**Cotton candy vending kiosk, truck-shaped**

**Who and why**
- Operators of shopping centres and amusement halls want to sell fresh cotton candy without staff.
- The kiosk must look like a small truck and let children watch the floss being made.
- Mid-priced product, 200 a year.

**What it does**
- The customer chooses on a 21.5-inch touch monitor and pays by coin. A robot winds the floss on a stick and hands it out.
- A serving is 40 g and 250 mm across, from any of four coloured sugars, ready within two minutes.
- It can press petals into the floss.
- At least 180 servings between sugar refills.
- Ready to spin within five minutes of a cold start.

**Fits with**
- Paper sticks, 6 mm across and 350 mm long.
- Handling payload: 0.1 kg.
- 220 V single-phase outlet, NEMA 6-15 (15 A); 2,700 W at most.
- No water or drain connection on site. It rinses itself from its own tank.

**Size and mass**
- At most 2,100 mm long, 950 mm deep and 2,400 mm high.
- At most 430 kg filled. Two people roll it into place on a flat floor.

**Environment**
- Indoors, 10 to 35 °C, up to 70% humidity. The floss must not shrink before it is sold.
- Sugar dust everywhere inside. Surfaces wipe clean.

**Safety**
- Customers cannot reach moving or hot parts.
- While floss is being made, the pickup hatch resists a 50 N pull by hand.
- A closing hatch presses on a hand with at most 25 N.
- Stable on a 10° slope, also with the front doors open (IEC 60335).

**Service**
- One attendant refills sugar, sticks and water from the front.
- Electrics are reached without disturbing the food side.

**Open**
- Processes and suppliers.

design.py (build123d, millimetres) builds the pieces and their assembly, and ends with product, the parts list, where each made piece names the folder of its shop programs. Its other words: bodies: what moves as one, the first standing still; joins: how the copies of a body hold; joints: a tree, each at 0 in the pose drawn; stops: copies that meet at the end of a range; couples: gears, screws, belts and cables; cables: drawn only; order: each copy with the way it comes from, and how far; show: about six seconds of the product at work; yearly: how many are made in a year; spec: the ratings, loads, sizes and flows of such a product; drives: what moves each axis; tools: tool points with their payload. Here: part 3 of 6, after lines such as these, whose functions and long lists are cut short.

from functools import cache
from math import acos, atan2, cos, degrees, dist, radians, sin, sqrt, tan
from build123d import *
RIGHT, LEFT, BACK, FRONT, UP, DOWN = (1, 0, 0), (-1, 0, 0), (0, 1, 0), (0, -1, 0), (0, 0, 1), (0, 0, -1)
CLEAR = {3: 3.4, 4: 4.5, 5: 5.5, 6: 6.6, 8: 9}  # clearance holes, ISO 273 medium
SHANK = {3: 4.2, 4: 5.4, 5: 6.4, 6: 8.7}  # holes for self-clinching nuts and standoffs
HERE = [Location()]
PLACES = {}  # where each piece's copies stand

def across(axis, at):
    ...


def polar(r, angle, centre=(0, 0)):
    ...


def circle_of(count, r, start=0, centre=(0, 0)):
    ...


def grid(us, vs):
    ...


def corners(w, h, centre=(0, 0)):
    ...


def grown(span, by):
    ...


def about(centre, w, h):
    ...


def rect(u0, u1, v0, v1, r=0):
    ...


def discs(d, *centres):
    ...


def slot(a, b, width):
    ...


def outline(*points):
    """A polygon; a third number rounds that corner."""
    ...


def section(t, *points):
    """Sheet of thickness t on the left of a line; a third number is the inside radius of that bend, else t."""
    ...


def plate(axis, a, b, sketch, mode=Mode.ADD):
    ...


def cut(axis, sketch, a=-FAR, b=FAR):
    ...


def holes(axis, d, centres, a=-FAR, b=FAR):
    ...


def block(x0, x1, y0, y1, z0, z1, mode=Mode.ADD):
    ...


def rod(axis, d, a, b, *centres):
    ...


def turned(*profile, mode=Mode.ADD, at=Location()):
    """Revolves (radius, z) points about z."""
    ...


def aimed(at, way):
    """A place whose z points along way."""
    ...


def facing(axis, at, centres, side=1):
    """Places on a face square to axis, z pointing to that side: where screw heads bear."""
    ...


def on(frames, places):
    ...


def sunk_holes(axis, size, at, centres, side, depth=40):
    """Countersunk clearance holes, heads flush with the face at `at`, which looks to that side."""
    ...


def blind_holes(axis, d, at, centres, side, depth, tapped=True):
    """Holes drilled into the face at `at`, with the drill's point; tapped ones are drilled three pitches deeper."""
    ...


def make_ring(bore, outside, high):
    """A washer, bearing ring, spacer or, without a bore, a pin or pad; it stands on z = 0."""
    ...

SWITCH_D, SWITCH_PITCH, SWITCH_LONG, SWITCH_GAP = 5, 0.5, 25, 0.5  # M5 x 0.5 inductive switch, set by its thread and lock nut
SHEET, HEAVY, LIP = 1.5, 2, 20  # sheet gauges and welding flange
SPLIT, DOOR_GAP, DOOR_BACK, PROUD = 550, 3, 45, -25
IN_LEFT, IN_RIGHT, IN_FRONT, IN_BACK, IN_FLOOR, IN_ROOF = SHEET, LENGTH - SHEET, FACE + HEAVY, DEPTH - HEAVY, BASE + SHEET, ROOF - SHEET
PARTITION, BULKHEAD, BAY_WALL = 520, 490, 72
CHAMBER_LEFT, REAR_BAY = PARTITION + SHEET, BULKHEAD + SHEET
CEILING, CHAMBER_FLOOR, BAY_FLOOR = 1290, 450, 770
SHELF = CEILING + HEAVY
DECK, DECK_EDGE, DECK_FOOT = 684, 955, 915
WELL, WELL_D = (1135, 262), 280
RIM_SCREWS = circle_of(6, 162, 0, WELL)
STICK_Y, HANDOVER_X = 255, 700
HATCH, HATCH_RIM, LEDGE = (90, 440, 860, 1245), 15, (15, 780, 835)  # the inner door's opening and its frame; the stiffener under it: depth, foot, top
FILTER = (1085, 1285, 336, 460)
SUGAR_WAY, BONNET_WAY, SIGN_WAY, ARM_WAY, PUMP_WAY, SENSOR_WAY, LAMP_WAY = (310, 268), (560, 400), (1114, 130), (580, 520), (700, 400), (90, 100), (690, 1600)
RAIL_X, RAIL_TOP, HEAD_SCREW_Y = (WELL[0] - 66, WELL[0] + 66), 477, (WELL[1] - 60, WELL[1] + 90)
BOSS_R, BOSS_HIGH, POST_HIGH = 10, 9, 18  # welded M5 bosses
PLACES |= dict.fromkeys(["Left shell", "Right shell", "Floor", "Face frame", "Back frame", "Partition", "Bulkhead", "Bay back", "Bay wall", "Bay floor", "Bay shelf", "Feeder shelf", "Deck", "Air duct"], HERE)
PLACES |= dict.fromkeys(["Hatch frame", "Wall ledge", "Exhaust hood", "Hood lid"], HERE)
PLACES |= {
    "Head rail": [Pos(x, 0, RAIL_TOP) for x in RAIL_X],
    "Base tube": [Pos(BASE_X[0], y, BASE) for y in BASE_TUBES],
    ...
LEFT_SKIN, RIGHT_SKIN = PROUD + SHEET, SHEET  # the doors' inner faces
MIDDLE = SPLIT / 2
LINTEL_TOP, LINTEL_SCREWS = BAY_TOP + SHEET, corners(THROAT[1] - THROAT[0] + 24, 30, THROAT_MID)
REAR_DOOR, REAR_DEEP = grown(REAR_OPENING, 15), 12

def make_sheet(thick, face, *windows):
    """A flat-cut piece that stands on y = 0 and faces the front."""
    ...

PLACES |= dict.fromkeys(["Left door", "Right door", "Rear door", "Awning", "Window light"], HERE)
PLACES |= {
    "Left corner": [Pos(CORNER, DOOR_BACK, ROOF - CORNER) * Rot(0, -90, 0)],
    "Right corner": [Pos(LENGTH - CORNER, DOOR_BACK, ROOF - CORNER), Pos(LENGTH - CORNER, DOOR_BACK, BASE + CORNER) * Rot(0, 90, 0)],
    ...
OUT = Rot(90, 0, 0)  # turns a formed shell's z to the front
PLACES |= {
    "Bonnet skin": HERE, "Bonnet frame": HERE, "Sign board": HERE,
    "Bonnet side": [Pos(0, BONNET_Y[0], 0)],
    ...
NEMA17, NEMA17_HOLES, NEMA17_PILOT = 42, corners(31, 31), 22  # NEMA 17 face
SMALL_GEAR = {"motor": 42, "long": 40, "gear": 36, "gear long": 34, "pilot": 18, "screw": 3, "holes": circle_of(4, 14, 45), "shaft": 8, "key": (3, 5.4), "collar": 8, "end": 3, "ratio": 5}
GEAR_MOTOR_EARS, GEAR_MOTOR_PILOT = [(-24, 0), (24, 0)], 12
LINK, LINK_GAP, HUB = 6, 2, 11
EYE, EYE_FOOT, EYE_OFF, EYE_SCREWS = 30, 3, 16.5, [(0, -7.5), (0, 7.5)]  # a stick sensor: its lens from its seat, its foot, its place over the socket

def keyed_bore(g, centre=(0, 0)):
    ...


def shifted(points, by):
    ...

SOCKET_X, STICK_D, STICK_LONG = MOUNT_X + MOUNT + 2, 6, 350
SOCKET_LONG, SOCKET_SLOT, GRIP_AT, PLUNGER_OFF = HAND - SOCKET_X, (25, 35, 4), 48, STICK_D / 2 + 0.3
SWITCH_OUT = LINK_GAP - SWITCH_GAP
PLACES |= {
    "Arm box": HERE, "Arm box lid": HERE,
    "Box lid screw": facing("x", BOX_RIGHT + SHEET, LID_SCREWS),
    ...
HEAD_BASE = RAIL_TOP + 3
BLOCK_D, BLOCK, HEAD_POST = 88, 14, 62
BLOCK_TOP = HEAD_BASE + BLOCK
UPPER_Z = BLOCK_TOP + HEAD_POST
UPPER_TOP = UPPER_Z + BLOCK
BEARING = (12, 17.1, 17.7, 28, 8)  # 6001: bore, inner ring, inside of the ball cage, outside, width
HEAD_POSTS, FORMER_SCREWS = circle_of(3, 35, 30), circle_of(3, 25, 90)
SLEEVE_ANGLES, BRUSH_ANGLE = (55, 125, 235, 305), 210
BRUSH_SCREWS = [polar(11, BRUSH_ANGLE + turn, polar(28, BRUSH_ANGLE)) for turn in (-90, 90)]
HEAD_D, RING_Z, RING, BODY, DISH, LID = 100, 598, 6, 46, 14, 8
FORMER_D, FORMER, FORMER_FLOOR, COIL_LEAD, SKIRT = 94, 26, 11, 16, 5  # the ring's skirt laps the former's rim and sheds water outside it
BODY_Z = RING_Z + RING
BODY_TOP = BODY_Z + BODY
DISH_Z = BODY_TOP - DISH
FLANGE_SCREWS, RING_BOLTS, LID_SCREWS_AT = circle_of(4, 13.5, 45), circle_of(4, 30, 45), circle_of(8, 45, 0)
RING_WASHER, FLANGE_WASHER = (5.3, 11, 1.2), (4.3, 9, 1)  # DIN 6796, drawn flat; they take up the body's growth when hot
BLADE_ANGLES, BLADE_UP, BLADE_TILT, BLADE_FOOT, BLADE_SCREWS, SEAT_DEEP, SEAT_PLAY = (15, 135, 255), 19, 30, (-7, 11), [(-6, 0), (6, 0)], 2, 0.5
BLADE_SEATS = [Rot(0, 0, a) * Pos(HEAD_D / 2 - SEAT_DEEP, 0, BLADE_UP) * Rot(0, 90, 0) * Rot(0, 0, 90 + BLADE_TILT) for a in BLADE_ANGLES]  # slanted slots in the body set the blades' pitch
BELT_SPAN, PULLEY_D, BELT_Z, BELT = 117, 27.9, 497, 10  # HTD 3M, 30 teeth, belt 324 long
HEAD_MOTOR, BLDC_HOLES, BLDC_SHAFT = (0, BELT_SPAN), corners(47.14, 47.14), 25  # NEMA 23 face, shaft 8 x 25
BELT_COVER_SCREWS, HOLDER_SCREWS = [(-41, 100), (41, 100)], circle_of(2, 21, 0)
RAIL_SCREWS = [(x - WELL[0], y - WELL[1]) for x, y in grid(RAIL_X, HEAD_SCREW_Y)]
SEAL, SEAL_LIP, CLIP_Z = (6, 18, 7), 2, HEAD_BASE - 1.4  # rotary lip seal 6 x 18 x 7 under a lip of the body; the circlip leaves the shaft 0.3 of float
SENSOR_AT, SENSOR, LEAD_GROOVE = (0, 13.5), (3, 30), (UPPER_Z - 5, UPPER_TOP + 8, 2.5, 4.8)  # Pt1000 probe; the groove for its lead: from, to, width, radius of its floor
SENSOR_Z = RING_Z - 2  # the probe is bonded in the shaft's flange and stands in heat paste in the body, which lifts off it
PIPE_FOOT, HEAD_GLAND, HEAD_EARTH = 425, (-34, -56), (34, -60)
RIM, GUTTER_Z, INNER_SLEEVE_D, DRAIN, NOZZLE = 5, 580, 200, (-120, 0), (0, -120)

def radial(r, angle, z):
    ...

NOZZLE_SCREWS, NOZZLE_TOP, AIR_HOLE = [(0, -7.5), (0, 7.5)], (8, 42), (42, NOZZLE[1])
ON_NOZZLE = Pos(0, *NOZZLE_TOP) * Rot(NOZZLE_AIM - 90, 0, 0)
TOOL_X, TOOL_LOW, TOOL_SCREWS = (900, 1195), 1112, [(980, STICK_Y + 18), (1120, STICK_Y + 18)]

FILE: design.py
def make_shaping_tool():
    """The arm presses the floss against this loop to form petals."""
    with BuildPart() as part:
        (x0, x1), y, top = TOOL_X, STICK_Y - 1.5, CEILING - 12
        plate("x", x0, x1, section(3, (y + 30, CEILING), (y, CEILING), (y, top)))
        plate("y", y, y + 3, outline((x0, top), (x0, TOOL_LOW, 38), (x1, top)))
        cut("y", outline((x0 + 26, top - 12, 6), (x0 + 26, TOOL_LOW + 44, 13), (x1 - 74, top - 12, 4)))
        holes("z", CLEAR[4], TOOL_SCREWS)
    return part.part


AT_WELL = Pos(*WELL, 0)
PULLEYS = [AT_WELL * Pos(0, 0, BELT_Z), AT_WELL * Pos(*HEAD_MOTOR, BELT_Z)]
HEAD_BEARINGS = [AT_WELL * Pos(0, 0, z) for z in (UPPER_TOP - BEARING[4], HEAD_BASE)]
BLADES = on([AT_WELL * Pos(0, 0, BODY_Z)], BLADE_SEATS)
AT_NOZZLE = AT_WELL * Pos(*NOZZLE, GUTTER_Z + SHEET)


def in_well(z, centres=((0, 0),), side=1):
    return on([AT_WELL], facing("z", z, centres, side))


PLACES |= dict.fromkeys(["Head plate", "Head shaft", "Head sleeve", "Brush cover", "Belt cover"], [AT_WELL])
PLACES |= {
    "Base block": [AT_WELL * Pos(0, 0, BLOCK_TOP) * Rot(0, 180, 0)], "Upper plate": [AT_WELL * Pos(0, 0, UPPER_Z)],
    "Head post": in_well(BLOCK_TOP, HEAD_POSTS),
    "Upper post screw": in_well(UPPER_TOP - 5.5, HEAD_POSTS), "Lower post screw": in_well(RAIL_TOP, HEAD_POSTS, -1),
    "Bearing inner ring": HEAD_BEARINGS, "Bearing outer ring": HEAD_BEARINGS,
    "Circlip": in_well(CLIP_Z + 0.05),
    "Spindle pulley": PULLEYS[:1], "Motor pulley": PULLEYS[1:], "Belt": PULLEYS[:1],
    "Spindle set screw": on(PULLEYS[:1], facing("y", -11, [(0, BELT + 6)], -1)), "Pulley set screw": on(PULLEYS[1:], facing("y", -11.5, [(0, -6)], -1)),
    "Slip ring": in_well(UPPER_Z - 32),
    "Brush holder": [AT_WELL * Pos(0, 0, UPPER_Z) * Rot(0, 0, BRUSH_ANGLE)], "Brush screw": in_well(UPPER_Z - 3, BRUSH_SCREWS, -1),
    "Sleeve screw": [AT_WELL * radial(BLOCK_D / 2 + 1.1, a, UPPER_Z + BLOCK / 2) for a in SLEEVE_ANGLES],
    "Coil former": [AT_WELL * Pos(0, 0, UPPER_TOP)], "Former screw": in_well(UPPER_TOP + FORMER_FLOOR + 2, FORMER_SCREWS),
    "Induction coil": in_well(UPPER_TOP + FORMER_FLOOR),
    "Magnetic ring": [AT_WELL * Pos(0, 0, RING_Z)], "Ring washer": in_well(DISH_Z, RING_BOLTS), "Ring bolt": in_well(DISH_Z + RING_WASHER[2], RING_BOLTS),
    "Head body": [AT_WELL * Pos(0, 0, BODY_Z)], "Flange washer": in_well(DISH_Z, FLANGE_SCREWS), "Flange screw": in_well(DISH_Z + FLANGE_WASHER[2], FLANGE_SCREWS),
    "Head lid": [AT_WELL * Pos(0, 0, BODY_TOP)], "Lid bolt": in_well(BODY_TOP + LID, LID_SCREWS_AT),
    "Blade": BLADES, "Blade screw": on(BLADES, facing("z", SHEET, BLADE_SCREWS)),
    "Head sensor": in_well(SENSOR_Z, [SENSOR_AT]), "Pipe seal": in_well(DISH_Z - SEAL_LIP - SEAL[2]), "Feed pipe": in_well(PIPE_FOOT), "Pipe reducer": in_well(PIPE_FOOT - 1),
    "Pipe holder": [AT_WELL * Pos(0, 0, RAIL_TOP)], "Holder screw": in_well(RAIL_TOP - 13, HOLDER_SCREWS, -1),
    "Pipe set screw": on([AT_WELL], facing("y", -8, [(0, RAIL_TOP - 19)], -1)),
    "Head motor": [AT_WELL * Pos(*HEAD_MOTOR, RAIL_TOP)], "Head rotor": [AT_WELL * Pos(*HEAD_MOTOR, RAIL_TOP)],
    "Head motor screw": in_well(HEAD_BASE, shifted(BLDC_HOLES, HEAD_MOTOR)),
    "Belt cover screw": in_well(HEAD_BASE + SHEET, BELT_COVER_SCREWS),
    "Head earth screw": in_well(HEAD_BASE, [HEAD_EARTH]),
    "Head rail screw": in_well(HEAD_BASE, RAIL_SCREWS),
    "Well rim": [AT_WELL * Pos(0, 0, DECK)], "Rim screw": facing("z", DECK + RIM, RIM_SCREWS),
    "Outer sleeve": in_well(GUTTER_Z), "Inner sleeve": in_well(GUTTER_Z), "Well gutter": [AT_WELL * Pos(0, 0, GUTTER_Z)],
    "Nozzle block": [AT_NOZZLE], "Nozzle screw": on([AT_NOZZLE], facing("z", -SHEET, NOZZLE_SCREWS, -1)),
    "Spray nozzle": [AT_NOZZLE * ON_NOZZLE],
    "Tube fitting": [AT_NOZZLE * Rot(180, 0, 0), AT_NOZZLE * aimed((8, 0, 20), RIGHT)],
    "Funnel": in_well(RAIL_TOP - 10, [DRAIN]), "Funnel ring": [AT_WELL * Pos(*DRAIN, RAIL_TOP - 10)],
    "Shaping tool": HERE, "Tool screw": facing("z", CEILING - 3, TOOL_SCREWS, -1),
}

# ---------------------------------------------------------------- stick feeder
# A linear axis lies along x from its motor's face, on z = 0.
PUSH, TRAVERSE, LIFT = 100, 300, 250
BED, BED_WIDE, BED_HIGH, SCREW_Z, BUFFER, CARRIAGE, CARRIAGE_TOP = 3, 50, 56, 33, 10, 44, 48
RAIL_HIGH, GUIDE_TOP, GUIDE_HOLES = 8, 16, corners(20, 20)  # MGN12H
END_ROOM = BED + BUFFER + CARRIAGE / 2
HOME_BUFFER_WIDE, HOME_BUFFER_Z = 40, (GUIDE_TOP + 1, SCREW_Z - 6)  # over the guide block and under the lead screw's bush
LOAD_SCREWS, NUT_SCREWS = corners(32, 38), [(0, SCREW_Z - 8), (0, SCREW_Z + 8)]
BED_STATIONS = {PUSH: (30, 85), TRAVERSE: (60, 310), LIFT: (100, 260)}
STICK_Z, TURNER_AT = SHELF + 100, (-54, 45)
TRAVERSE_Y, PUSHER_Y = 372, 150
COLUMN_X, COLUMN_Y, COLUMN_Z, LIFT_TOP = HANDOVER_X - TURNER_AT[0], TRAVERSE_Y - 37, SHELF + CARRIAGE_TOP, STICK_Z - TURNER_AT[1] + LIFT + END_ROOM
TRAVERSE_OUT = 185  # from the handover to the trough
MAGAZINE_X, ROLLER_Z, ROLLER_D, MAGAZINE_TOP = (905, 1265), STICK_Z + 46, 30, 1620
HOPPER_SLOPE, HOPPER_FRONT, HOPPER_FOOT = 35, 115, (STICK_Y - 17, ROLLER_Z - 8)  # the sticks lie on the roller's rising side, whose groove stirs them; the throat is 5.6 sticks wide
HOPPER = [HOPPER_FOOT, (HOPPER_FRONT, HOPPER_FOOT[1] + (HOPPER_FOOT[0] - HOPPER_FRONT) * tan(radians(HOPPER_SLOPE))), (HOPPER_FRONT, MAGAZINE_TOP)]
MAGAZINE_SCREWS = grid((MAGAZINE_X[0] + 20, MAGAZINE_X[1] - 20), (215, 242))
ROLLER_CAP_SCREWS, WAIT_SENSOR = [(STICK_Y, ROLLER_Z + 20), (STICK_Y - 20, ROLLER_Z)], polar(24, 135, (STICK_Y, STICK_Z))
FINGER_X, FINGER_OUT, FINGER, HOLDER_LONG, STICK_ABOVE = MAGAZINE_X[1] + 3, 28, 4, 33, 40


def bed_screws(travel):
    return grid(BED_STATIONS[travel], (-19, 19))


def rail_holes(travel):
    """MGN12: 25 apart, 12.5 from each end."""
    return [(22.5 + 25 * k, 0) for k in range(travel // 25 + 2)]


def rail_screws(travel):
    row = rail_holes(travel)
    return [row[0], row[len(row) // 2], row[-1]]


def make_bed(travel):
    with BuildPart() as part:
        long = travel + 2 * END_ROOM
        plate("y", -BED_WIDE / 2, BED_WIDE / 2, section(BED, (0, BED_HIGH), (0, 0), (long, 0), (long, BED_HIGH)))
        holes("x", NEMA17_PILOT + 0.3, [(0, SCREW_Z)], -1, 5)
        holes("x", CLEAR[3], shifted(NEMA17_HOLES, (0, SCREW_Z)), -1, 5)
        holes("x", 10, [(0, SCREW_Z)], long - 5)
        holes("x", SWITCH_D, [(-17, SCREW_Z)], long - 5)
        holes("z", CLEAR[4], bed_screws(travel), -1, 5)
        holes("z", 3, rail_screws(travel), -1, 5)
    return part.part


def make_pusher_bed():
    return make_bed(PUSH)


def make_traverse_bed():
    return make_bed(TRAVERSE)


def make_lift_bed():
    return make_bed(LIFT)


def make_rail(travel):
    with BuildPart() as part:
        plate("x", 10, travel + 2 * END_ROOM - 10, rect(-6, 6, BED, BED + RAIL_HIGH) - rect(-7, -5, 7, 9) - rect(5, 7, 7, 9))
        holes("z", CLEAR[3], rail_holes(travel))
        holes("z", 6, rail_holes(travel), BED + 3.5)
    return part.part


def make_guide_block():
    with BuildPart() as part:
        plate("x", -22.7, 22.7, rect(-13.5, 13.5, 6, GUIDE_TOP) - (rect(-6.05, 6.05, 0, BED + RAIL_HIGH + 0.05) - rect(-7, -5.05, 7.05, 8.95) - rect(5.05, 7, 7.05, 8.95)))
        holes("z", 3, GUIDE_HOLES, GUIDE_TOP - 4)
    return part.part


def make_carriage():
    with BuildPart() as part:
        plate("z", GUIDE_TOP, CARRIAGE_TOP, rect(-CARRIAGE / 2, CARRIAGE / 2, -24, 24, 2))
        holes("z", CLEAR[3], GUIDE_HOLES)
        holes("z", 6.5, GUIDE_HOLES, GUIDE_TOP + 22)
        blind_holes("z", 4, CARRIAGE_TOP, LOAD_SCREWS, 1, 9)
        holes("x", 10.5, [(0, SCREW_Z)])
        blind_holes("x", 3, -CARRIAGE / 2, NUT_SCREWS, -1, 8)
    return part.part


def make_lead_nut():
    """Tr8x8; its flange lies against x = 0."""
    with BuildPart() as part:
        rod("x", 22, -3.5, 0)
        rod("x", 10.2, 0, 11)
        holes("x", 8.05, [(0, 0)])
        holes("x", CLEAR[3], [(0, -8), (0, 8)])
    return part.part


def make_screw_bush():
    with BuildPart() as part:
        turned((4.03, -5), (5.02, -5), (5.02, 0), (7.5, 0), (7.5, 1), (4.03, 1))
    return part.part


def make_home_buffer():
    """Hard enough to stop the carriage short of the home switch's face; its back lies against x = 0."""
    with BuildPart() as part:
        block(-BUFFER, 0, -HOME_BUFFER_WIDE / 2, HOME_BUFFER_WIDE / 2, *HOME_BUFFER_Z)
    return part.part


def make_pusher_finger():
    """Its foot is centred on the carriage."""
    with BuildPart() as part:
        y, z = STICK_Y - PUSHER_Y, STICK_Z - COLUMN_Z
        plate("y", -24, 24, section(FINGER, (-22, 0), (FINGER_OUT + FINGER, 0), (FINGER_OUT + FINGER, 30)))
        plate("x", FINGER_OUT, FINGER_OUT + FINGER, outline((-24, 30), (24, 30), (24, z + 13, 4), (y - 2, z + 13, 2), (y - 2, z - 1), (y + 2, z - 1), (y + 2, z + 25, 3), (-6, z + 25, 10)))
        holes("z", CLEAR[4], LOAD_SCREWS, -1, 5)
    return part.part


def column_screws():
    return [(v, LIFT_TOP - u - COLUMN_Z) for u, v in bed_screws(LIFT)]


def make_lift_column():
    """A channel with a foot; its front is y = 0."""
    with BuildPart() as part:
        plate("z", 12, 270, section(3, (-32, 30), (-32, 0), (32, 0), (32, 30)))
        plate("x", -24, 24, section(3, (0, 30), (0, 0), (62, 0)))
        holes("z", CLEAR[4], shifted(LOAD_SCREWS, (0, TRAVERSE_Y - COLUMN_Y)), -1, 5)
        holes("y", SHANK[4], column_screws(), -1, 5)
    return part.part


TURNER_SWITCH, TURNER_SCREWS = polar(23, 90, TURNER_AT), [(v, u) for u, v in LOAD_SCREWS]


def make_turner_plate():
    with BuildPart() as part:
        x, z = TURNER_AT
        plate("y", 0, LINK, outline((26, -23, 4), (26, 26, 4), (x + 24, 26, 4), (x + 24, z + 30, 6), (x - 22, z + 30, 6), (x - 22, z - 22, 6), (-26, -23, 4)))
        holes("y", CLEAR[4], TURNER_SCREWS)
        holes("y", SMALL_GEAR["pilot"], [TURNER_AT])
        sunk_holes("y", 3, 0, shifted(SMALL_GEAR["holes"], TURNER_AT), -1)
        holes("y", SWITCH_D, [TURNER_SWITCH])
    return part.part


HOLDER_STICK, CUP_D, CUP_MOUTH = 24, 12, -17  # the cup's axis, from the flange; its diameter; its mouth, from the holder's axis

def make_stick_holder():
    """The hole in its flange is the home switch's mark."""
    with BuildPart() as part:
        turned((4.4, 0), (26, 0), (26, 3), (13, 3), (13, HOLDER_LONG - 0.5), (12.5, HOLDER_LONG), (4, HOLDER_LONG), (4, 0.4))
        cut("z", keyed_bore(SMALL_GEAR))
        holes("y", CUP_D, [(0, HOLDER_STICK)])
        holes("x", 4, [(0, HOLDER_STICK), (0, 10)], -20, 0)
        holes("z", 6, [(0, 22)])
    return part.part


def make_stick_cup():
    """Its floor drives the stick past the socket's strong plunger; on the way back its own light plunger lets go."""
    with BuildPart() as part:
        r, bore, top = CUP_D / 2 - 0.025, STICK_D / 2 + 0.15, STICK_ABOVE + 5
        turned((r - 0.7, CUP_MOUTH), (r, CUP_MOUTH), (r, top - 0.5), (r - 0.5, top), (0, top), (0, STICK_ABOVE + 0.6 * bore), (bore, STICK_ABOVE), (bore, CUP_MOUTH + r - 0.7 - bore))
        holes("x", 4.2, [(0, 0)], -10, 0)
    return part.part


def magazine_end(rear):
    """Drawn for the left end: a plate on x = 0 with a foot to +x."""
    plate("y", 205, 252, section(3, (0, SHELF + 30), (0, SHELF), (30, SHELF)))
    plate("x", 0, 3, outline((205, SHELF + 9), (rear, SHELF + 9, 3), (rear, MAGAZINE_TOP, 4), (110, MAGAZINE_TOP, 4), (110, ROLLER_Z + 68, 8), (205, ROLLER_Z + 6, 8)))
    holes("z", SHANK[4], [(20, y) for _, y in MAGAZINE_SCREWS[:2]], SHELF - 1, SHELF + 5)


def make_magazine_left():
    with BuildPart() as part:
        magazine_end(STICK_Y + 20)
        holes("x", ROLLER_D + 1, [(STICK_Y, ROLLER_Z)])
        holes("x", 12, [(STICK_Y, STICK_Z)])
        holes("x", 3, ROLLER_CAP_SCREWS + circle_of(2, EYE_SCREWS[1][1], 45, WAIT_SENSOR))
    return part.part


def make_magazine_right():
    with BuildPart() as part:
        magazine_end(STICK_Y + 36)
        mirror(about=Plane.YZ, mode=Mode.REPLACE)
        cut("x", rect(190, STICK_Y + 5, STICK_Z - 3, STICK_Z + 27, 2))
        holes("x", GEAR_MOTOR_PILOT + 0.2, [(STICK_Y, ROLLER_Z)])
        holes("x", 3, shifted(GEAR_MOTOR_EARS, (STICK_Y, ROLLER_Z)))
    return part.part


MAGAZINE_IN = (MAGAZINE_X[0] + 3, MAGAZINE_X[1] - 3)


def make_magazine_front():
    with BuildPart() as part:
        plate("x", *MAGAZINE_IN, section(SHEET, *HOPPER))
    return part.part


def make_magazine_back():
    """Its lower edge holds back all sticks but the one in the roller's groove."""
    with BuildPart() as part:
        y = STICK_Y + 11
        plate("x", *MAGAZINE_IN, section(SHEET, (y, MAGAZINE_TOP), (y, ROLLER_Z + 13.5)))
    return part.part


def make_trough():
    """Its back wall keeps the stick in the roller's groove until it is over the vee."""
    with BuildPart() as part:
        root = STICK_Z - STICK_D / sqrt(2)
        plate("x", *MAGAZINE_IN, section(SHEET, (STICK_Y + 16, ROLLER_Z + 7), (STICK_Y + 16, root + 16), (STICK_Y, root), (STICK_Y - 14, root + 14)))
    return part.part


ROLLER_LONG, ROLLER_GROOVE = MAGAZINE_IN[1] - MAGAZINE_IN[0] - 2, STICK_D + 0.5


def make_stick_roller():
    """The groove takes one stick a turn."""
    with BuildPart() as part:
        r = ROLLER_D / 2
        turned((0, 0), (r - 0.5, 0), (r, 0.5), (r, ROLLER_LONG - 0.5), (r - 0.5, ROLLER_LONG), (5.98, ROLLER_LONG), (5.98, ROLLER_LONG + 8.5), (5.5, ROLLER_LONG + 9), (0, ROLLER_LONG + 9))
        blind_holes("z", 6, 0, [(0, 0)], -1, 15, tapped=False)
        block(-ROLLER_GROOVE / 2, ROLLER_GROOVE / 2, r - ROLLER_GROOVE, r, -1, ROLLER_LONG + 1, Mode.SUBTRACT)
        holes("y", 4, [(0, 7)], -r - 1, 0)
    return part.part


def make_roller_bearing():
    with BuildPart() as part:
        turned((6.05, 0), (24, 0), (24, 5), (15.4, 5), (15.4, 8), (14.9, 8.5), (6.55, 8.5), (6.05, 8))
        holes("z", CLEAR[3], [(-20, 0), (0, -20)])
    return part.part


def make_stick_stock():
    # Two layers of sticks on the magazine's slope, drawn as one piece; the magazine holds about 600
    with BuildPart() as part:
        rows = [(12 + 5.9 * (n + row % 2 / 2) + 3 * row // 2, STICK_D / 2 + 5.1 * row) for row in range(2) for n in range(19)]
        plate("x", 0, STICK_LONG, discs(STICK_D, *[(-u, v) for u, v in rows]) + rect(-116, -14, 2, 9))
    return part.part


AXES = {PUSH: Pos(FINGER_X - FINGER_OUT - END_ROOM - PUSH, PUSHER_Y, SHELF),
        TRAVERSE: Pos(COLUMN_X + TRAVERSE_OUT + END_ROOM, TRAVERSE_Y, SHELF) * Rot(0, 0, 180),
        LIFT: Plane(origin=(COLUMN_X, COLUMN_Y, LIFT_TOP), x_dir=DOWN, z_dir=FRONT).location}
CARRIAGES = [AXES[travel] * Pos(END_ROOM + out, 0, 0) for travel, out in ((PUSH, PUSH), (TRAVERSE, TRAVERSE_OUT), (LIFT, 0))]
SCREW_MOTORS = on(AXES.values(), [Pos(0, 0, SCREW_Z) * Rot(0, 0, 90)])
BED_ENDS = [frame * Pos(travel + 2 * END_ROOM, 0, 0) for travel, frame in AXES.items()]
ON_TURNER_PLATE = Pos(COLUMN_X, COLUMN_Y - CARRIAGE_TOP - LINK, LIFT_TOP - END_ROOM)
TURNER = ON_TURNER_PLATE * Pos(TURNER_AT[0], LINK, TURNER_AT[1])
ON_HOLDER = TURNER * Pos(0, -SMALL_GEAR["collar"], 0) * OUT
ON_ROLLER = Plane(origin=(MAGAZINE_IN[1] - 1, STICK_Y, ROLLER_Z), x_dir=BACK, z_dir=LEFT).location * Rot(0, 0, 180)
ROLLER_MOTOR = Pos(MAGAZINE_X[1], STICK_Y, ROLLER_Z) * Rot(0, 0, -90)
PLACES["Geared motor"].append(TURNER)
PLACES["Geared rotor"].append(TURNER)
PLACES["Geared output"].append(TURNER)
PLACES["Gearbox screw"] += on([TURNER], facing("y", -LINK, SMALL_GEAR["holes"], -1))
PLACES["Stick sensor"].append(Plane(origin=(MAGAZINE_IN[0], *WAIT_SENSOR), x_dir=(0, 1, -1), z_dir=RIGHT).location)
for name, travel in (("Pusher", PUSH), ("Traverse", TRAVERSE), ("Lift", LIFT)):
    PLACES |= {f"{name} bed": [AXES[travel]], f"{name} rail": [AXES[travel]]}
for name, motor, carriage in zip(("Pusher", "Traverse", "Lift"), SCREW_MOTORS, CARRIAGES):
    PLACES |= {f"{name} motor": [motor], f"{name} lead screw": [motor], f"{name} nut": [carriage * Pos(-CARRIAGE / 2, 0, SCREW_Z)], f"{name} guide block": [carriage]}
PLACES |= {
    "Sensor screw": on(PLACES["Stick sensor"], facing("z", EYE_FOOT, EYE_SCREWS)),
    "Rail screw": [frame * at for travel, frame in AXES.items() for at in facing("z", BED + 3.5, rail_screws(travel))],
    "Bed screw": [frame * at for travel, frame in AXES.items() for at in facing("z", BED, bed_screws(travel))],
    "Stepper screw": on(SCREW_MOTORS, facing("y", -BED, NEMA17_HOLES, -1)),
    "Carriage": CARRIAGES,
    "Carriage screw": on(CARRIAGES, facing("z", GUIDE_TOP + 22, GUIDE_HOLES)),
    "Nut screw": on(CARRIAGES, facing("x", -CARRIAGE / 2 - 3.5, NUT_SCREWS, -1)),
    "Screw bush": on(BED_ENDS, facing("x", 0, [(0, SCREW_Z)])),
    "Axis home switch": on(BED_ENDS, facing("x", SWITCH_GAP - BED - BUFFER, [(-17, SCREW_Z)], -1)) + on([ON_TURNER_PLATE], facing("y", -SWITCH_OUT, [TURNER_SWITCH], -1)),
    "Axis buffer": on(AXES.values(), facing("x", BED, [(18, SCREW_Z)])),
    "Home buffer": on(BED_ENDS, [Pos(-BED, 0, 0)]),
    "Pusher finger": [CARRIAGES[0] * Pos(0, 0, CARRIAGE_TOP)],
    "Lift column": [Pos(COLUMN_X, COLUMN_Y, COLUMN_Z)],
    "Load screw": on(CARRIAGES[:1], facing("z", CARRIAGE_TOP + FINGER, LOAD_SCREWS)) + on(CARRIAGES[1:2], facing("z", CARRIAGE_TOP + 3, LOAD_SCREWS)),
    "Turner plate": [ON_TURNER_PLATE], "Turner screw": on([ON_TURNER_PLATE], facing("y", 0, TURNER_SCREWS, -1)),
    "Stick holder": [ON_HOLDER], "Holder set screw": on([ON_HOLDER], facing("x", -12, [(0, 10)], -1)),
    "Stick cup": [ON_HOLDER * Pos(0, 0, HOLDER_STICK) * Rot(-90, 0, 0)], "Light plunger": on([ON_HOLDER], facing("x", -PLUNGER_OFF, [(0, HOLDER_STICK)], -1)),
    "Stick": [Pos(HANDOVER_X, STICK_Y, STICK_Z + LIFT + STICK_ABOVE - STICK_LONG)],
    "Magazine left": [Pos(MAGAZINE_X[0], 0, 0)], "Magazine right": [Pos(MAGAZINE_X[1], 0, 0)],
    "Magazine front": HERE, "Magazine back": HERE, "Trough": HERE,
    "Magazine screw": facing("z", CEILING, MAGAZINE_SCREWS, -1),
    "Stick roller": [ON_ROLLER], "Roller set screw": on([ON_ROLLER], facing("y", -10.5, [(0, 7)], -1)),
    "Roller bearing": [Plane(origin=(MAGAZINE_X[0] - 5, STICK_Y, ROLLER_Z), x_dir=DOWN, z_dir=RIGHT).location],
    "Roller bearing screw": facing("x", MAGAZINE_X[0] - 5, ROLLER_CAP_SCREWS, -1),
    "Stick stock": [Pos(MAGAZINE_IN[0] + 2, *HOPPER_FOOT) * Rot(-HOPPER_SLOPE, 0, 0)],
}
SWITCH_REACH = [*[SWITCH_OUT + LINK] * 3, *[BED + BUFFER - SWITCH_GAP] * 3, SWITCH_OUT + LINK]  # from a home switch's face to its lock nut
PLACES["Switch nut"] = [at * Pos(0, 0, -reach) * Rot(180, 0, 0) for at, reach in zip(PLACES["Arm home switch"] + PLACES["Axis home switch"], SWITCH_REACH)]

# ---------------------------------------------------------------- pane lifts (y runs out from the wall that carries the lift)
PANE_W, PANE_Z, PANE_HIGH, PANE_TRAVEL, PANE = 378, 795, 480, 450, 5
BAR, BAR_WIDE, PANE_PLAY, SIDE_PLAY, SPIGOT = 6, 16, 0.5, 1, 12
PANE_RAIL_U, PANE_RAIL_Z = PANE_W / 2 + SIDE_PLAY + BAR_WIDE / 2, (790, 1755)
STRIP_Z, STRIP_LONG, STRIP_SCREWS = (810, 1322), 430, (30, 400)
PULLEY_WIDE, PANE_BUFFER = 8, 3
ROPE_Y, PULLEY_Z, ROPE_R, ROPE_EYE = POST_HIGH + PULLEY_WIDE / 2, 1768, 10, PANE_Z + PANE_HIGH - 16
ACTUATOR_Z, ACTUATOR_PADS, PAD_HOLES, ROD_TIP = 685, (830, 1200), (-23, 23), 1715
LIFTS = [(Pos(MIDDLE, LEFT_SKIN, 0), 240), (Pos(PARTITION, (HATCH[0] + HATCH[1]) / 2, 0) * Rot(0, 0, 90), 315)]  # frame, and the actuator's place along it
PANE_BOLT, BOLT_UP, BOLT_STROKE, BOLT_SCREWS = (MIDDLE + 182, LEFT_SKIN), 20, 7, [(-20, 36), (20, 36)]  # on the lintel; its bolt springs out over the shut outer pane
PANE_SWITCH = ((HATCH[0] + HATCH[1]) / 2, ROPE_EYE + PANE_TRAVEL)  # it sees the rope post of the open inner pane


def make_pane():
    with BuildPart() as part:
        plate("y", PANE_PLAY, PANE_PLAY + PANE, rect(-PANE_W / 2, PANE_W / 2, PANE_Z, PANE_Z + PANE_HIGH, 4))
        holes("y", SPIGOT + 0.2, [(0, ROPE_EYE)])
    return part.part


def make_rope_post():
    """Its spigot carries the pane; the rope's crimped eye lies in the groove."""
    with BuildPart() as part:
        r, groove = SPIGOT / 2, ROPE_Y - PANE_PLAY - PANE
        turned((0, 0.5 - PANE), (r, 0.5 - PANE), (r, 0), (BOSS_R, 0), (BOSS_R, groove - 1), (BOSS_R - 2, groove - 1), (BOSS_R - 2, groove + 1), (BOSS_R, groove + 1), (BOSS_R, groove + 3), (0, groove + 3))
    return part.part


def make_pane_rail():
    with BuildPart() as part:
        block(-BAR_WIDE / 2, BAR_WIDE / 2, 0, BAR, *PANE_RAIL_Z)
        holes("y", 4, [(0, z + up) for z in STRIP_Z for up in STRIP_SCREWS])
    return part.part


def make_pane_strip():
    return make_sheet(HEAVY, rect(-18, BAR_WIDE / 2, 0, STRIP_LONG, 3), discs(CLEAR[4], *grid((0,), STRIP_SCREWS)))


def make_weld_pad():
    """A pane's stop, or a seat for its actuator."""
    with BuildPart() as part:
        block(-30, 30, 0, BAR, -BAR_WIDE / 2, BAR_WIDE / 2)
        holes("y", 4, grid(PAD_HOLES, (0,)))
    return part.part


def make_pane_buffer():
    with BuildPart() as part:
        block(-30, 30, 0, BAR, -PANE_BUFFER, 0)
    return part.part


def make_rope_pulley():
    """Its inner ring stands 0.5 proud on both sides, and is all that the screw clamps."""
    with BuildPart() as part:
        half = [(2.5, 0), (4, 0), (4, 0.5), (11, 0.5), (11.5, 1), (11.5, 2), (ROPE_R - 0.75, 3.3)]
        turned(*half, *[(r, PULLEY_WIDE - z) for r, z in half[::-1]])
    return part.part


def make_rope_keeper():
    """Its tab stands 0.5 off the pulley's rim, so a slack rope stays in the groove."""
    with BuildPart() as part:
        plate("y", -7, 7, section(SHEET, (-7, PULLEY_WIDE), (12, PULLEY_WIDE), (12, -3)))
        holes("z", CLEAR[5], [(0, 0)])
    return part.part


def make_bolt_case():
    with BuildPart() as part:
        block(-14, 14, 10, 64, 0, BOLT_UP + 14)
        plate("z", 0, 2, slot(*BOLT_SCREWS, 10))
        holes("y", 8.2, [(0, BOLT_UP)], 0, 30)
        holes("y", 12.2, [(0, BOLT_UP)], 30, 40 + BOLT_STROKE)
        holes("z", CLEAR[3], BOLT_SCREWS)
    return part.part


def make_pane_bolt():
    with BuildPart() as part:
        rod("y", 8, 1, 30, (0, BOLT_UP))
        rod("y", 12, 30, 40, (0, BOLT_UP))
    return part.part


def make_actuator():
    with BuildPart() as part:
        piston = ROD_TIP - 505
        plate("z", ACTUATOR_Z, piston + 30, rect(-15, 15, BAR, 2 * ROPE_Y - BAR, 6))
        plate("z", ACTUATOR_Z, ACTUATOR_Z + 22, slot((0, ROPE_Y), (-38, ROPE_Y), 31))
        rod("z", 31, ACTUATOR_Z + 22, ACTUATOR_Z + 82, (-38, ROPE_Y))
        for z in ACTUATOR_PADS:
            plate("y", BAR, BAR + 2, rect(-30, 30, z - 8, z + 8, 3))
        holes("y", CLEAR[4], grid(PAD_HOLES, ACTUATOR_PADS))
        holes("z", 25.2, [(0, ROPE_Y)], piston - PANE_TRAVEL, piston + 20)
        holes("z", 20.2, [(0, ROPE_Y)], piston)
    return part.part


def make_actuator_rod():
    with BuildPart() as part:
        rod("z", 25, ROD_TIP - 505, ROD_TIP - 485, (0, ROPE_Y))
        rod("z", 20, ROD_TIP - 485, ROD_TIP, (0, ROPE_Y))
        holes("y", 6, [(0, ROD_TIP - 9)])
    return part.part


LIFT_FRAMES, ON_LINTEL = [frame for frame, _ in LIFTS], Pos(*PANE_BOLT, LINTEL_TOP)
ACTUATORS = [frame * Pos(u, 0, 0) for frame, u in LIFTS]
PULLEY_POSTS = [frame * at for frame, u in LIFTS for at in facing("y", 0, [(ROPE_R, PULLEY_Z), (u - ROPE_R, PULLEY_Z)])]
STRIPS = on(LIFT_FRAMES, [Pos(side * PANE_RAIL_U, BAR + HEAVY, z + STRIP_LONG / 2) * Rot(0, 90 - 90 * side, 0) * Pos(0, 0, -STRIP_LONG / 2) for z in STRIP_Z for side in (1, -1)])
PLACES |= {
    "Outer pane": LIFT_FRAMES[:1], "Inner pane": LIFT_FRAMES[1:],
    "Pane rail": on(LIFT_FRAMES, [Pos(side * PANE_RAIL_U, 0, 0) for side in (1, -1)]),
    "Pane strip": STRIPS, "Strip screw": on(STRIPS, facing("y", 0, grid((0,), STRIP_SCREWS))),
    "Weld pad": [frame * Pos(x, 0, z) for frame, u in LIFTS for x, z in [(0, PANE_Z - PANE_BUFFER - BAR_WIDE / 2), (0, PANE_Z + PANE_HIGH + PANE_TRAVEL + BAR_WIDE / 2), *grid((u,), ACTUATOR_PADS)]],
    "Pulley post": PULLEY_POSTS,
    "Rope pulley": on(PULLEY_POSTS, [Pos(0, 0, POST_HIGH)]), "Pulley screw": on(PULLEY_POSTS, [Pos(0, 0, POST_HIGH + PULLEY_WIDE + SHEET)]),
    "Rope keeper": [frame * Plane(origin=(x, POST_HIGH, PULLEY_Z), x_dir=(side, 0, 1), z_dir=BACK).location for frame, u in LIFTS for x, side in ((ROPE_R, -1), (u - ROPE_R, 1))],
    "Pane buffer": on(LIFT_FRAMES, [Pos(0, 0, PANE_Z)]),
    "Bolt case": [ON_LINTEL], "Pane bolt": [ON_LINTEL], "Bolt screw": on([ON_LINTEL], facing("z", 2, BOLT_SCREWS)),
    "Pane switch": facing("x", PARTITION, [PANE_SWITCH], -1),
    "Rope post": on(LIFT_FRAMES, facing("y", PANE_PLAY + PANE, [(0, ROPE_EYE)])),
    "Actuator": ACTUATORS, "Actuator rod": ACTUATORS,
    "Actuator screw": on(ACTUATORS, facing("y", BAR + 2, grid(PAD_HOLES, ACTUATOR_PADS))),
}
PLACES["Switch nut"] += facing("x", CHAMBER_LEFT, [PANE_SWITCH])

# ---------------------------------------------------------------- sugar and water (a doser is drawn about its rotor, y = 0 on the bracket)
DOSER_X, DOSER_Y, DOSER_Z, DOSER_OUT = (170, 245, 320, 395), 330, 290, 20
DOSER_BLOCK, ROTOR_D, ROTOR_LONG, POCKETS, NECK_D, NECK_IN, BRACKET = (-22, 22, -32, 32), 24, 30, 4, 26, 12, 3
BLOCK_SCREWS, DUCT_X, DUCT_Z, DUCT_D, DUCT_HOLE = [(-17, 16), (17, 16)], (139, 464), SUGAR_WAY[1], 8, 5.5
PILOT_RING, DUCT_SCREW = (GEAR_MOTOR_PILOT + 0.05, ROTOR_D + 0.15, BRACKET + 1.8), (12, -DOSER_OUT)  # the ring centres a block's bore on its motor's pilot
INLET_X = DUCT_X[0] - 17  # the blower's mouth
SUGAR_BLOWER, AIR_SWITCH, AIR_TAP = (INLET_X - 52, DUCT_Z - 32), (150, 185), INLET_X + 10
CANISTER, CANISTER_WALL, RACK_Z = (70, 170, 95, 320), 2, 540  # width, depth, top of the funnel, top
TANK, BUCKET = (570, 930, 80, 350, 232), (975, 1195, 150, 370, 200)
FLOAT_AT = (BUCKET[0] + 72, BUCKET[2] + 112, IN_FLOOR + BUCKET[4] + 26)  # on the rim of the waste can's neck, beside the drain hose
PUMPS = [(830, 300), (660, 270)]  # water, air
PUMP_SCREWS = [p for pump in PUMPS for p in corners(110, 50, pump)]


def blower_screws(centre=(0, 0)):
    return shifted([(-38, 38), (38, -38)], centre)


def make_doser_bracket():
    with BuildPart() as part:
        plate("x", 25, 480, section(BRACKET, (DOSER_Y, DOSER_Z + 33), (DOSER_Y, IN_FLOOR), (DOSER_Y + 40, IN_FLOOR)))
        for x in DOSER_X:
            holes("y", ROTOR_D + 0.4, [(x, DOSER_Z)])
            holes("y", 3, shifted(GEAR_MOTOR_EARS, (x, DOSER_Z)))
            holes("y", SHANK[4], shifted(BLOCK_SCREWS, (x, DOSER_Z)))
        holes("y", 3, blower_screws(SUGAR_BLOWER) + corners(0, 56, AIR_SWITCH)[:2])
    return part.part


def make_doser_block():
    with BuildPart() as part:
        x0, x1, z0, z1 = DOSER_BLOCK
        plate("y", -2 * DOSER_OUT, 0, rect(x0, x1, z0, z1, 2))
        holes("y", ROTOR_D + 0.2, [(0, 0)], -ROTOR_LONG - 3, 0)
        holes("z", 12, [(0, -DOSER_OUT)], 0)
        holes("z", 7, [(0, -DOSER_OUT)], b=0)
        holes("x", DUCT_D + 0.2, [(-DOSER_OUT, DUCT_Z - DOSER_Z)])
        holes("z", 4, [DUCT_SCREW], b=DUCT_Z - DOSER_Z)
        holes("z", NECK_D + 0.6, [(0, -DOSER_OUT)], z1 - NECK_IN)
        holes("y", CLEAR[4], BLOCK_SCREWS)
    return part.part


def make_pilot_ring():
    return make_ring(*PILOT_RING)


def make_doser_rotor():
    """Each pocket carries 0.4 g from the canister to the duct: a serving of 40 g in 50 s."""
    with BuildPart() as part:
        r = ROTOR_D / 2
        turned((0, 0), (r - 0.5, 0), (r, 0.5), (r, ROTOR_LONG - 0.5), (r - 0.5, ROTOR_LONG), (0, ROTOR_LONG))
        blind_holes("z", 6, 0, [(0, 0)], -1, 14, tapped=False)
        for k in range(POCKETS):
            turned((0, 1), (6, 1), (6, -4), (0, -7.6), mode=Mode.SUBTRACT, at=radial(r, 360 * k / POCKETS, DOSER_OUT - 2))
        holes("y", 4, [(0, 6)], -r - 1, 0)
    return part.part


def make_sugar_duct():
    """Set screws hold it in the four doser blocks, which slide off it for washing; in its 6 bore the air runs at about 12 m/s."""
    with BuildPart() as part:
        plate("x", *DUCT_X, discs(DUCT_D) - discs(DUCT_D - 2))
        holes("z", DUCT_HOLE, grid(DOSER_X, (0,)), 0)
    return part.part


def make_duct_inlet():
    """From the blower's mouth to the duct, with a nipple for the air switch."""
    with BuildPart() as part:
        seat, tap = DUCT_X[0] - INLET_X, AIR_TAP - INLET_X
        plate("x", -8, 0, rect(-14.8, 15.8, -10.8, 10.8, 1))
        plate("x", 0, 3, rect(-17, 19, -14, 14, 2))
        turned((0, 3), (11, 3), (7, seat), (7, seat + 8), (0, seat + 8), at=Rot(0, 90, 0))
        rod("z", 4, -18, 0, (tap, 0))
        turned((0, -9), (9, -9), (9, 0), (3, seat), (DUCT_D / 2 + 0.1, seat), (DUCT_D / 2 + 0.1, seat + 9), (0, seat + 9), mode=Mode.SUBTRACT, at=Rot(0, 90, 0))
        holes("z", 2, [(tap, 0)], b=0)
    return part.part


def make_sugar_blower():
    with BuildPart() as part:
        plate("y", -37, 0, discs(92) + rect(0, 52, 18, 46))
        plate("y", -4, 0, slot(*blower_screws(), 12))
        holes("y", 56, [(0, 0)], -38, -20)
        cut("x", rect(-35, -4, 21, 43), 20, 53)
        holes("y", CLEAR[3], blower_screws())
    return part.part


def make_air_switch():
    with BuildPart() as part:
        rod("y", 44, -28, 0)
        plate("y", -3, 0, slot((0, -28), (0, 28), 10))
        holes("y", CLEAR[3], corners(0, 56)[:2])
    return part.part


def canister_body(inset):
    wide, deep, shoulder, top = CANISTER
    with BuildPart() as part:
        foot = rect(*about((0, 0), 34 - 1.6 * inset, 34 - 0.9 * inset), 12 - inset)
        waist = rect(*about((0, 0), wide - 2 * inset, deep - 2 * inset), 22 - inset)
        loft([across("z", 16 + inset) * foot, across("z", shoulder + inset / 3) * waist], ruled=True)
        plate("z", shoulder + inset / 3, top - inset, waist)
        fillet(part.edges().group_by(Axis.Z)[-1], 13 - inset)
        rod("z", NECK_D - 2 * inset, -inset, 18 + inset)
        fillet(part.edges().filter_by(GeomType.CIRCLE).filter_by_position(Axis.Z, 15, 19).filter_by(lambda e: abs(e.radius - NECK_D / 2 + inset) < 0.01), 1 + inset)
    return part.part


def make_canister():
    with BuildPart() as part:
        add(canister_body(0))
        add(canister_body(CANISTER_WALL), mode=Mode.SUBTRACT)
        holes("z", 40, [(0, -45)], CANISTER[3] - 5)
    return part.part


def make_canister_plug():
    with BuildPart() as part:
        turned((0, 6), (23, 6), (23, 0), (20.3, 0), (20.3, -4), (19.5, -6), (18, -6), (18, 4), (0, 4))
    return part.part


def make_canister_rack():
    with BuildPart() as part:
        back = DOSER_Y - DOSER_OUT + CANISTER[1] / 2 + 0.5
        plate("x", IN_LEFT, PARTITION, section(HEAVY, (back - 110, RACK_Z), (back + 25, RACK_Z), (back + 25, RACK_Z + 25)))
        cut("z", rect(DOSER_X[0] - CANISTER[0] / 2 - 0.5, DOSER_X[-1] + CANISTER[0] / 2 + 0.5, 0, back, 8))
    return part.part


def make_can(span):
    """A bought plastic can with an open neck."""
    with BuildPart() as part:
        x0, x1, y0, y1, high = span
        for wall, mode in ((0, Mode.ADD), (2.5, Mode.SUBTRACT)):
            with BuildPart(mode=mode):
                plate("z", wall, high - wall, rect(*grown((0, x1 - x0, 0, y1 - y0), -wall), 28 - wall))
                fillet(edges().group_by(Axis.Z)[-1], 20 - wall)
                rod("z", 74 - 2 * wall, high - 10, high + 26 + wall, (62, 112))
    return part.part


def make_pump():
    with BuildPart() as part:
        plate("y", -4, 0, rect(-62, 62, -32, 32, 6))
        rod("x", 42, -45, 20, (-24, 0))
        block(20, 48, -46, -4, -20, 20)
        rod("z", 9, -26, 26, (34, -28))
        rod("z", 3, -34, 34, (34, -28))  # barbs for tube 4 x 2.5
        holes("y", CLEAR[3], corners(110, 50))
    return part.part


def make_float_switch():
    """Its bar lies across the waste can's neck, on z = 0; the attendant lifts it out with the drain hose."""
    with BuildPart() as part:
        block(-5, 5, -42, 42, 0, 4)
        for y in (-42, 39):
            block(-5, 5, y, y + 3, -6, 0)
        block(-6, 6, -7, 7, 4, 12)
        rod("z", 6, -56, 0)
        rod("z", 18, -54, -38)
    return part.part


DOSERS = [Pos(x, DOSER_Y, DOSER_Z) for x in DOSER_X]
DOSER_MOTORS = on(DOSERS, [Pos(0, BRACKET, 0)])
ROTORS = on(DOSERS, [Pos(0, -2, 0) * OUT])
CANISTERS = on(DOSERS, [Pos(0, -DOSER_OUT, DOSER_BLOCK[3] - NECK_IN)])
PLACES |= {
    "Doser bracket": HERE, "Canister rack": HERE,
    "Doser block": DOSERS, "Block screw": on(DOSERS, facing("y", -2 * DOSER_OUT, BLOCK_SCREWS, -1)),
    "Pilot ring": on(DOSER_MOTORS, [OUT]), "Duct set screw": on(DOSERS, facing("z", DOSER_BLOCK[2], [DUCT_SCREW], -1)),
    "Duct union": facing("x", DUCT_X[1] + 1, [SUGAR_WAY], -1),
    "Doser rotor": ROTORS, "Rotor set screw": on(ROTORS, facing("y", -10.5, [(0, 6)], -1)),
    "Gear motor": DOSER_MOTORS + [ROLLER_MOTOR], "Gear motor shaft": DOSER_MOTORS + [ROLLER_MOTOR],
    "Gear motor screw": on(DOSER_MOTORS + [ROLLER_MOTOR], facing("y", 3, GEAR_MOTOR_EARS)),
    "Sugar duct": [Pos(0, DOSER_Y - DOSER_OUT, DUCT_Z)], "Duct inlet": [Pos(INLET_X, DOSER_Y - DOSER_OUT, DUCT_Z)],
    "Sugar blower": [Pos(SUGAR_BLOWER[0], DOSER_Y, SUGAR_BLOWER[1])], "Blower screw": facing("y", DOSER_Y - 4, blower_screws(SUGAR_BLOWER), -1),
    "Air switch": [Pos(AIR_SWITCH[0], DOSER_Y, AIR_SWITCH[1])], "Air switch screw": facing("y", DOSER_Y - 3, corners(0, 56, AIR_SWITCH)[:2], -1),
    "Canister": CANISTERS, "Canister plug": on(CANISTERS, [Pos(0, -45, CANISTER[3])]),
    "Water tank": [Pos(TANK[0], TANK[2], IN_FLOOR)], "Waste bucket": [Pos(BUCKET[0], BUCKET[2], IN_FLOOR)], "Float switch": [Pos(*FLOAT_AT)],
    "Water pump": [Pos(PUMPS[0][0], BULKHEAD, PUMPS[0][1])], "Air pump": [Pos(PUMPS[1][0], BULKHEAD, PUMPS[1][1])],
    "Pump screw": facing("y", BULKHEAD - 4, PUMP_SCREWS, -1),
}

# ---------------------------------------------------------------- electrics (each unit stands on y = 0 and faces the rear door)
PANEL, PANEL_THICK, PANEL_EARTH = (560, 1120, 560, 1580), 3, (760, 590)
PANEL_Y = REAR_BAY + POST_HIGH + PANEL_THICK
PANEL_POSTS = grid((622, 1058), (590, 1130, 1515))
DUCT, DUCT_HIGH, DUCT_PITCH = 40, 50, 20
RISERS, RISER_Z, CROSS_DUCTS = (580, 1100), (580, 1570), (800, 1100, 1550)
BOARD, STANDOFF = 1.6, 7
# Bought units on the panel: width, height, depth, and the middle of each copy.
UNITS = {
    "Large driver": (104, 34, 75, [(790, 1160)]),
    "Small driver": (72, 21, 55, [(790, 1200 + 28 * k) for k in range(7)]),
    "Computer": (132, 102, 22, [(980, 1440)]),
    "Main supply": (115, 215, 30, [(672, 950), (812, 950)]),
    "Logic supply": (97, 129, 30, [(945, 1000)]),
    "Head driver": (30, 96, 60, [(1040, 1000)]),
    "Solid state relay": (45, 46, 23, [(920, 872), (980, 872), (1040, 872)]),
    "Time switch": (72, 108, 50, [(680, 690)]),
    "Induction board": (156, 100, 50, [(830, 690)]),
    "Overheat board": (55, 65, 22, [(960, 690)]),
    "Contactor": (36, 82, 65, [(1030, 690)]),
}
# Made boards: width, height, and the middle of each copy.
BOARDS = {"Motion board": (150, 120, [(980, 1260)]), "Relay board": (130, 84, [(790, 1460)]), "Distribution board": (76, 96, [(660, z) for z in (1450, 1320, 1190)])}
# Plugs on the made boards, from each board's middle as seen from the front.
FIELD_PLUGS, DRIVER_PLUGS, LINK_PLUGS = [(62, 40 - 10 * k) for k in range(9)], [(-64, 11 * k - 40) for k in range(8)], [(0, 50), (-36, 50)]
RELAY_PLUGS, RELAY_LINK, SUPPLY_PLUGS = [(20 * k - 50, 34) for k in range(6)], (52, -22), grid((-30, 30), range(-28, 29, 14))
PANE_PLUGS = [(20, 51), (40, 51)]  # on the motion board: the bolt's contact, and the inner pane's switch
BREAKER, CHAMBER_LAMP, BAY_LAMP, CLIMATE = (300, 200), (850, 110), (290, 330), (680, 445)
SHELF_WAYS = [(x - aside, y) for (x, y), aside in ((CHAMBER_LAMP, 170), (CLIMATE, 50), (BAY_LAMP, 170))]
BREAKER_SCREWS = corners(112, 0, BREAKER)[::2]
FILTER_SCREWS = grid((FILTER[0] - 10, FILTER[1] + 10), (sum(FILTER[2:]) / 2,))
DOOR_SWITCHES = [(SPLIT - 1, 320), (REAR_DOOR[0] + 1, 700), (SPLIT + DOOR_GAP + 1, 385)]  # for the left, the rear and the right door
EARTH_STUD, TERMINALS, HAND_SENSOR = (800, 470), (660, 470), (100, 892.5)
HAND_SENSOR_SCREWS = corners(0, 25, HAND_SENSOR)[:2]


def ears(name):
    """A unit's two screws: beside a wide one, above and below a tall one."""
    w, h = UNITS[name][:2]
    return [(-w / 2 - 5, 0), (w / 2 + 5, 0)] if w > h else [(0, -h / 2 - 5), (0, h / 2 + 5)]


def board_holes(name):
    w, h = BOARDS[name][0] - 10, BOARDS[name][1] - 10
    return corners(w, h) + [(0, h / 2)] * (name == "Relay board")  # one more between its screw terminals


def unit_screws():
    return [p for name, unit in UNITS.items() for centre in unit[3] for p in shifted(ears(name), centre)]


def standoffs():
    return [p for name, board in BOARDS.items() for centre in board[2] for p in shifted(board_holes(name), centre)]


def fan_screws(centre=(0, 0)):
    return corners(71.5, 71.5, centre)[::3]


def lamp_screws(centre=(0, 0)):
    return corners(300, 0, centre)[::2]


def climate_screws(centre=(0, 0)):
    return corners(60, 0, centre)[::2]


def switch_screws(centre=(0, 0)):
    return corners(0, 44, centre)[:2]


def shelf_screws():
    beds = [tuple((AXES[travel] * Pos(*p, 0)).position)[:2] for travel in (PUSH, TRAVERSE) for p in bed_screws(travel)]
    return beds + TOOL_SCREWS + FILTER_SCREWS + lamp_screws(CHAMBER_LAMP) + climate_screws(CLIMATE)


def make_electrical_panel():
    with BuildPart() as part:
        plate("y", PANEL_Y - PANEL_THICK, PANEL_Y, rect(*PANEL, 6))
        holes("y", CLEAR[5], PANEL_POSTS)
        holes("y", 3, unit_screws())
        holes("y", SHANK[3], standoffs())
        holes("y", SHANK[4], [PANEL_EARTH])
    return part.part


def make_unit(name):
    """A case with two ears and a terminal strip; supplies have vents, wide drivers a raised plug strip, open boards their parts."""
    w, h, deep, _ = UNITS[name]
    with BuildPart() as part:
        plate("y", 0, 2, slot(*ears(name), 9))
        if name in ("Computer", "Induction board", "Overheat board"):
            block(-w / 2, w / 2, 0, 7, -h / 2, h / 2)
            block(-w / 5, w / 8, 7, deep, -h / 5, h / 5)
            rod("y", h / 4, 7, deep - 4, (w / 3, -h / 5))
            block(-w / 2 + 4, w / 2 - 4, 7, 19, h / 2 - 12, h / 2)
        else:
            block(-w / 2, w / 2, 0, deep - 10, -h / 2, h / 2)
            block(-w / 2, w / 2, 0, deep, -h / 2, h / 2 - 12)
        if "driver" in name and w > h:
            block(-w / 2 + 4, w / 2 - 4, deep - 10, deep + 2, h / 2 - 11, h / 2 - 2)
        if "supply" in name:
            cut("y", Sketch() + [slot((u - 10, h / 2 - 30 - 8 * k), (u + 10, h / 2 - 30 - 8 * k), 3) for u in (-30, 0, 30) for k in range(3)] + discs(50, (15, 40 - h / 2)), deep - 2)
        holes("y", CLEAR[3], ears(name))
    return part.part


def make_board(name):
    with BuildPart() as part:
        plate("z", 0, BOARD, rect(*about((0, 0), *BOARDS[name][:2])))
        holes("z", 3.2, board_holes(name))
    return part.part


def make_motion_board():
    return make_board("Motion board")


def make_relay_board():
    return make_board("Relay board")


def make_distribution_board():
    return make_board("Distribution board")


def make_duct(z0, z1, gates=()):
    """Slotted duct along z with its lid; a gate is broken out where another duct joins."""
    with BuildPart() as part:
        plate("z", z0, z1, rect(-DUCT / 2, DUCT / 2, 0, DUCT_HIGH) - rect(1.5 - DUCT / 2, DUCT / 2 - 1.5, 1.5, DUCT_HIGH - 1.5))
        slots = [z for z in range(-1000, 2000, DUCT_PITCH) if z0 + 9 < z < z1 - 9 and all(abs(z - g) > 24 for g in gates)]
        cut("x", Sketch() + [rect(4, DUCT_HIGH - 4, z - 5, z + 5) for z in slots] + [rect(4, DUCT_HIGH - 4, g - 17, g + 17) for g in gates])
    return part.part


def make_heater_fan():
    """An 80 mm fan on a finned PTC block."""
    with BuildPart() as part:
        plate("y", 0, 50, rect(-40, 40, -40, 40, 4))
        holes("y", 74, [(0, 0)], 25, 51)
        cut("y", Sketch() + [rect(u - 3, u + 3, -24, 24) for u in range(-20, 21, 10)])
        rod("y", 34, 20, 48)
        for a in range(0, 180, 60):
            plate("y", 36, 39, slot(polar(31, a), polar(31, a + 180), 11))
        holes("y", CLEAR[3], fan_screws())
        holes("y", 7, fan_screws(), 4)
    return part.part
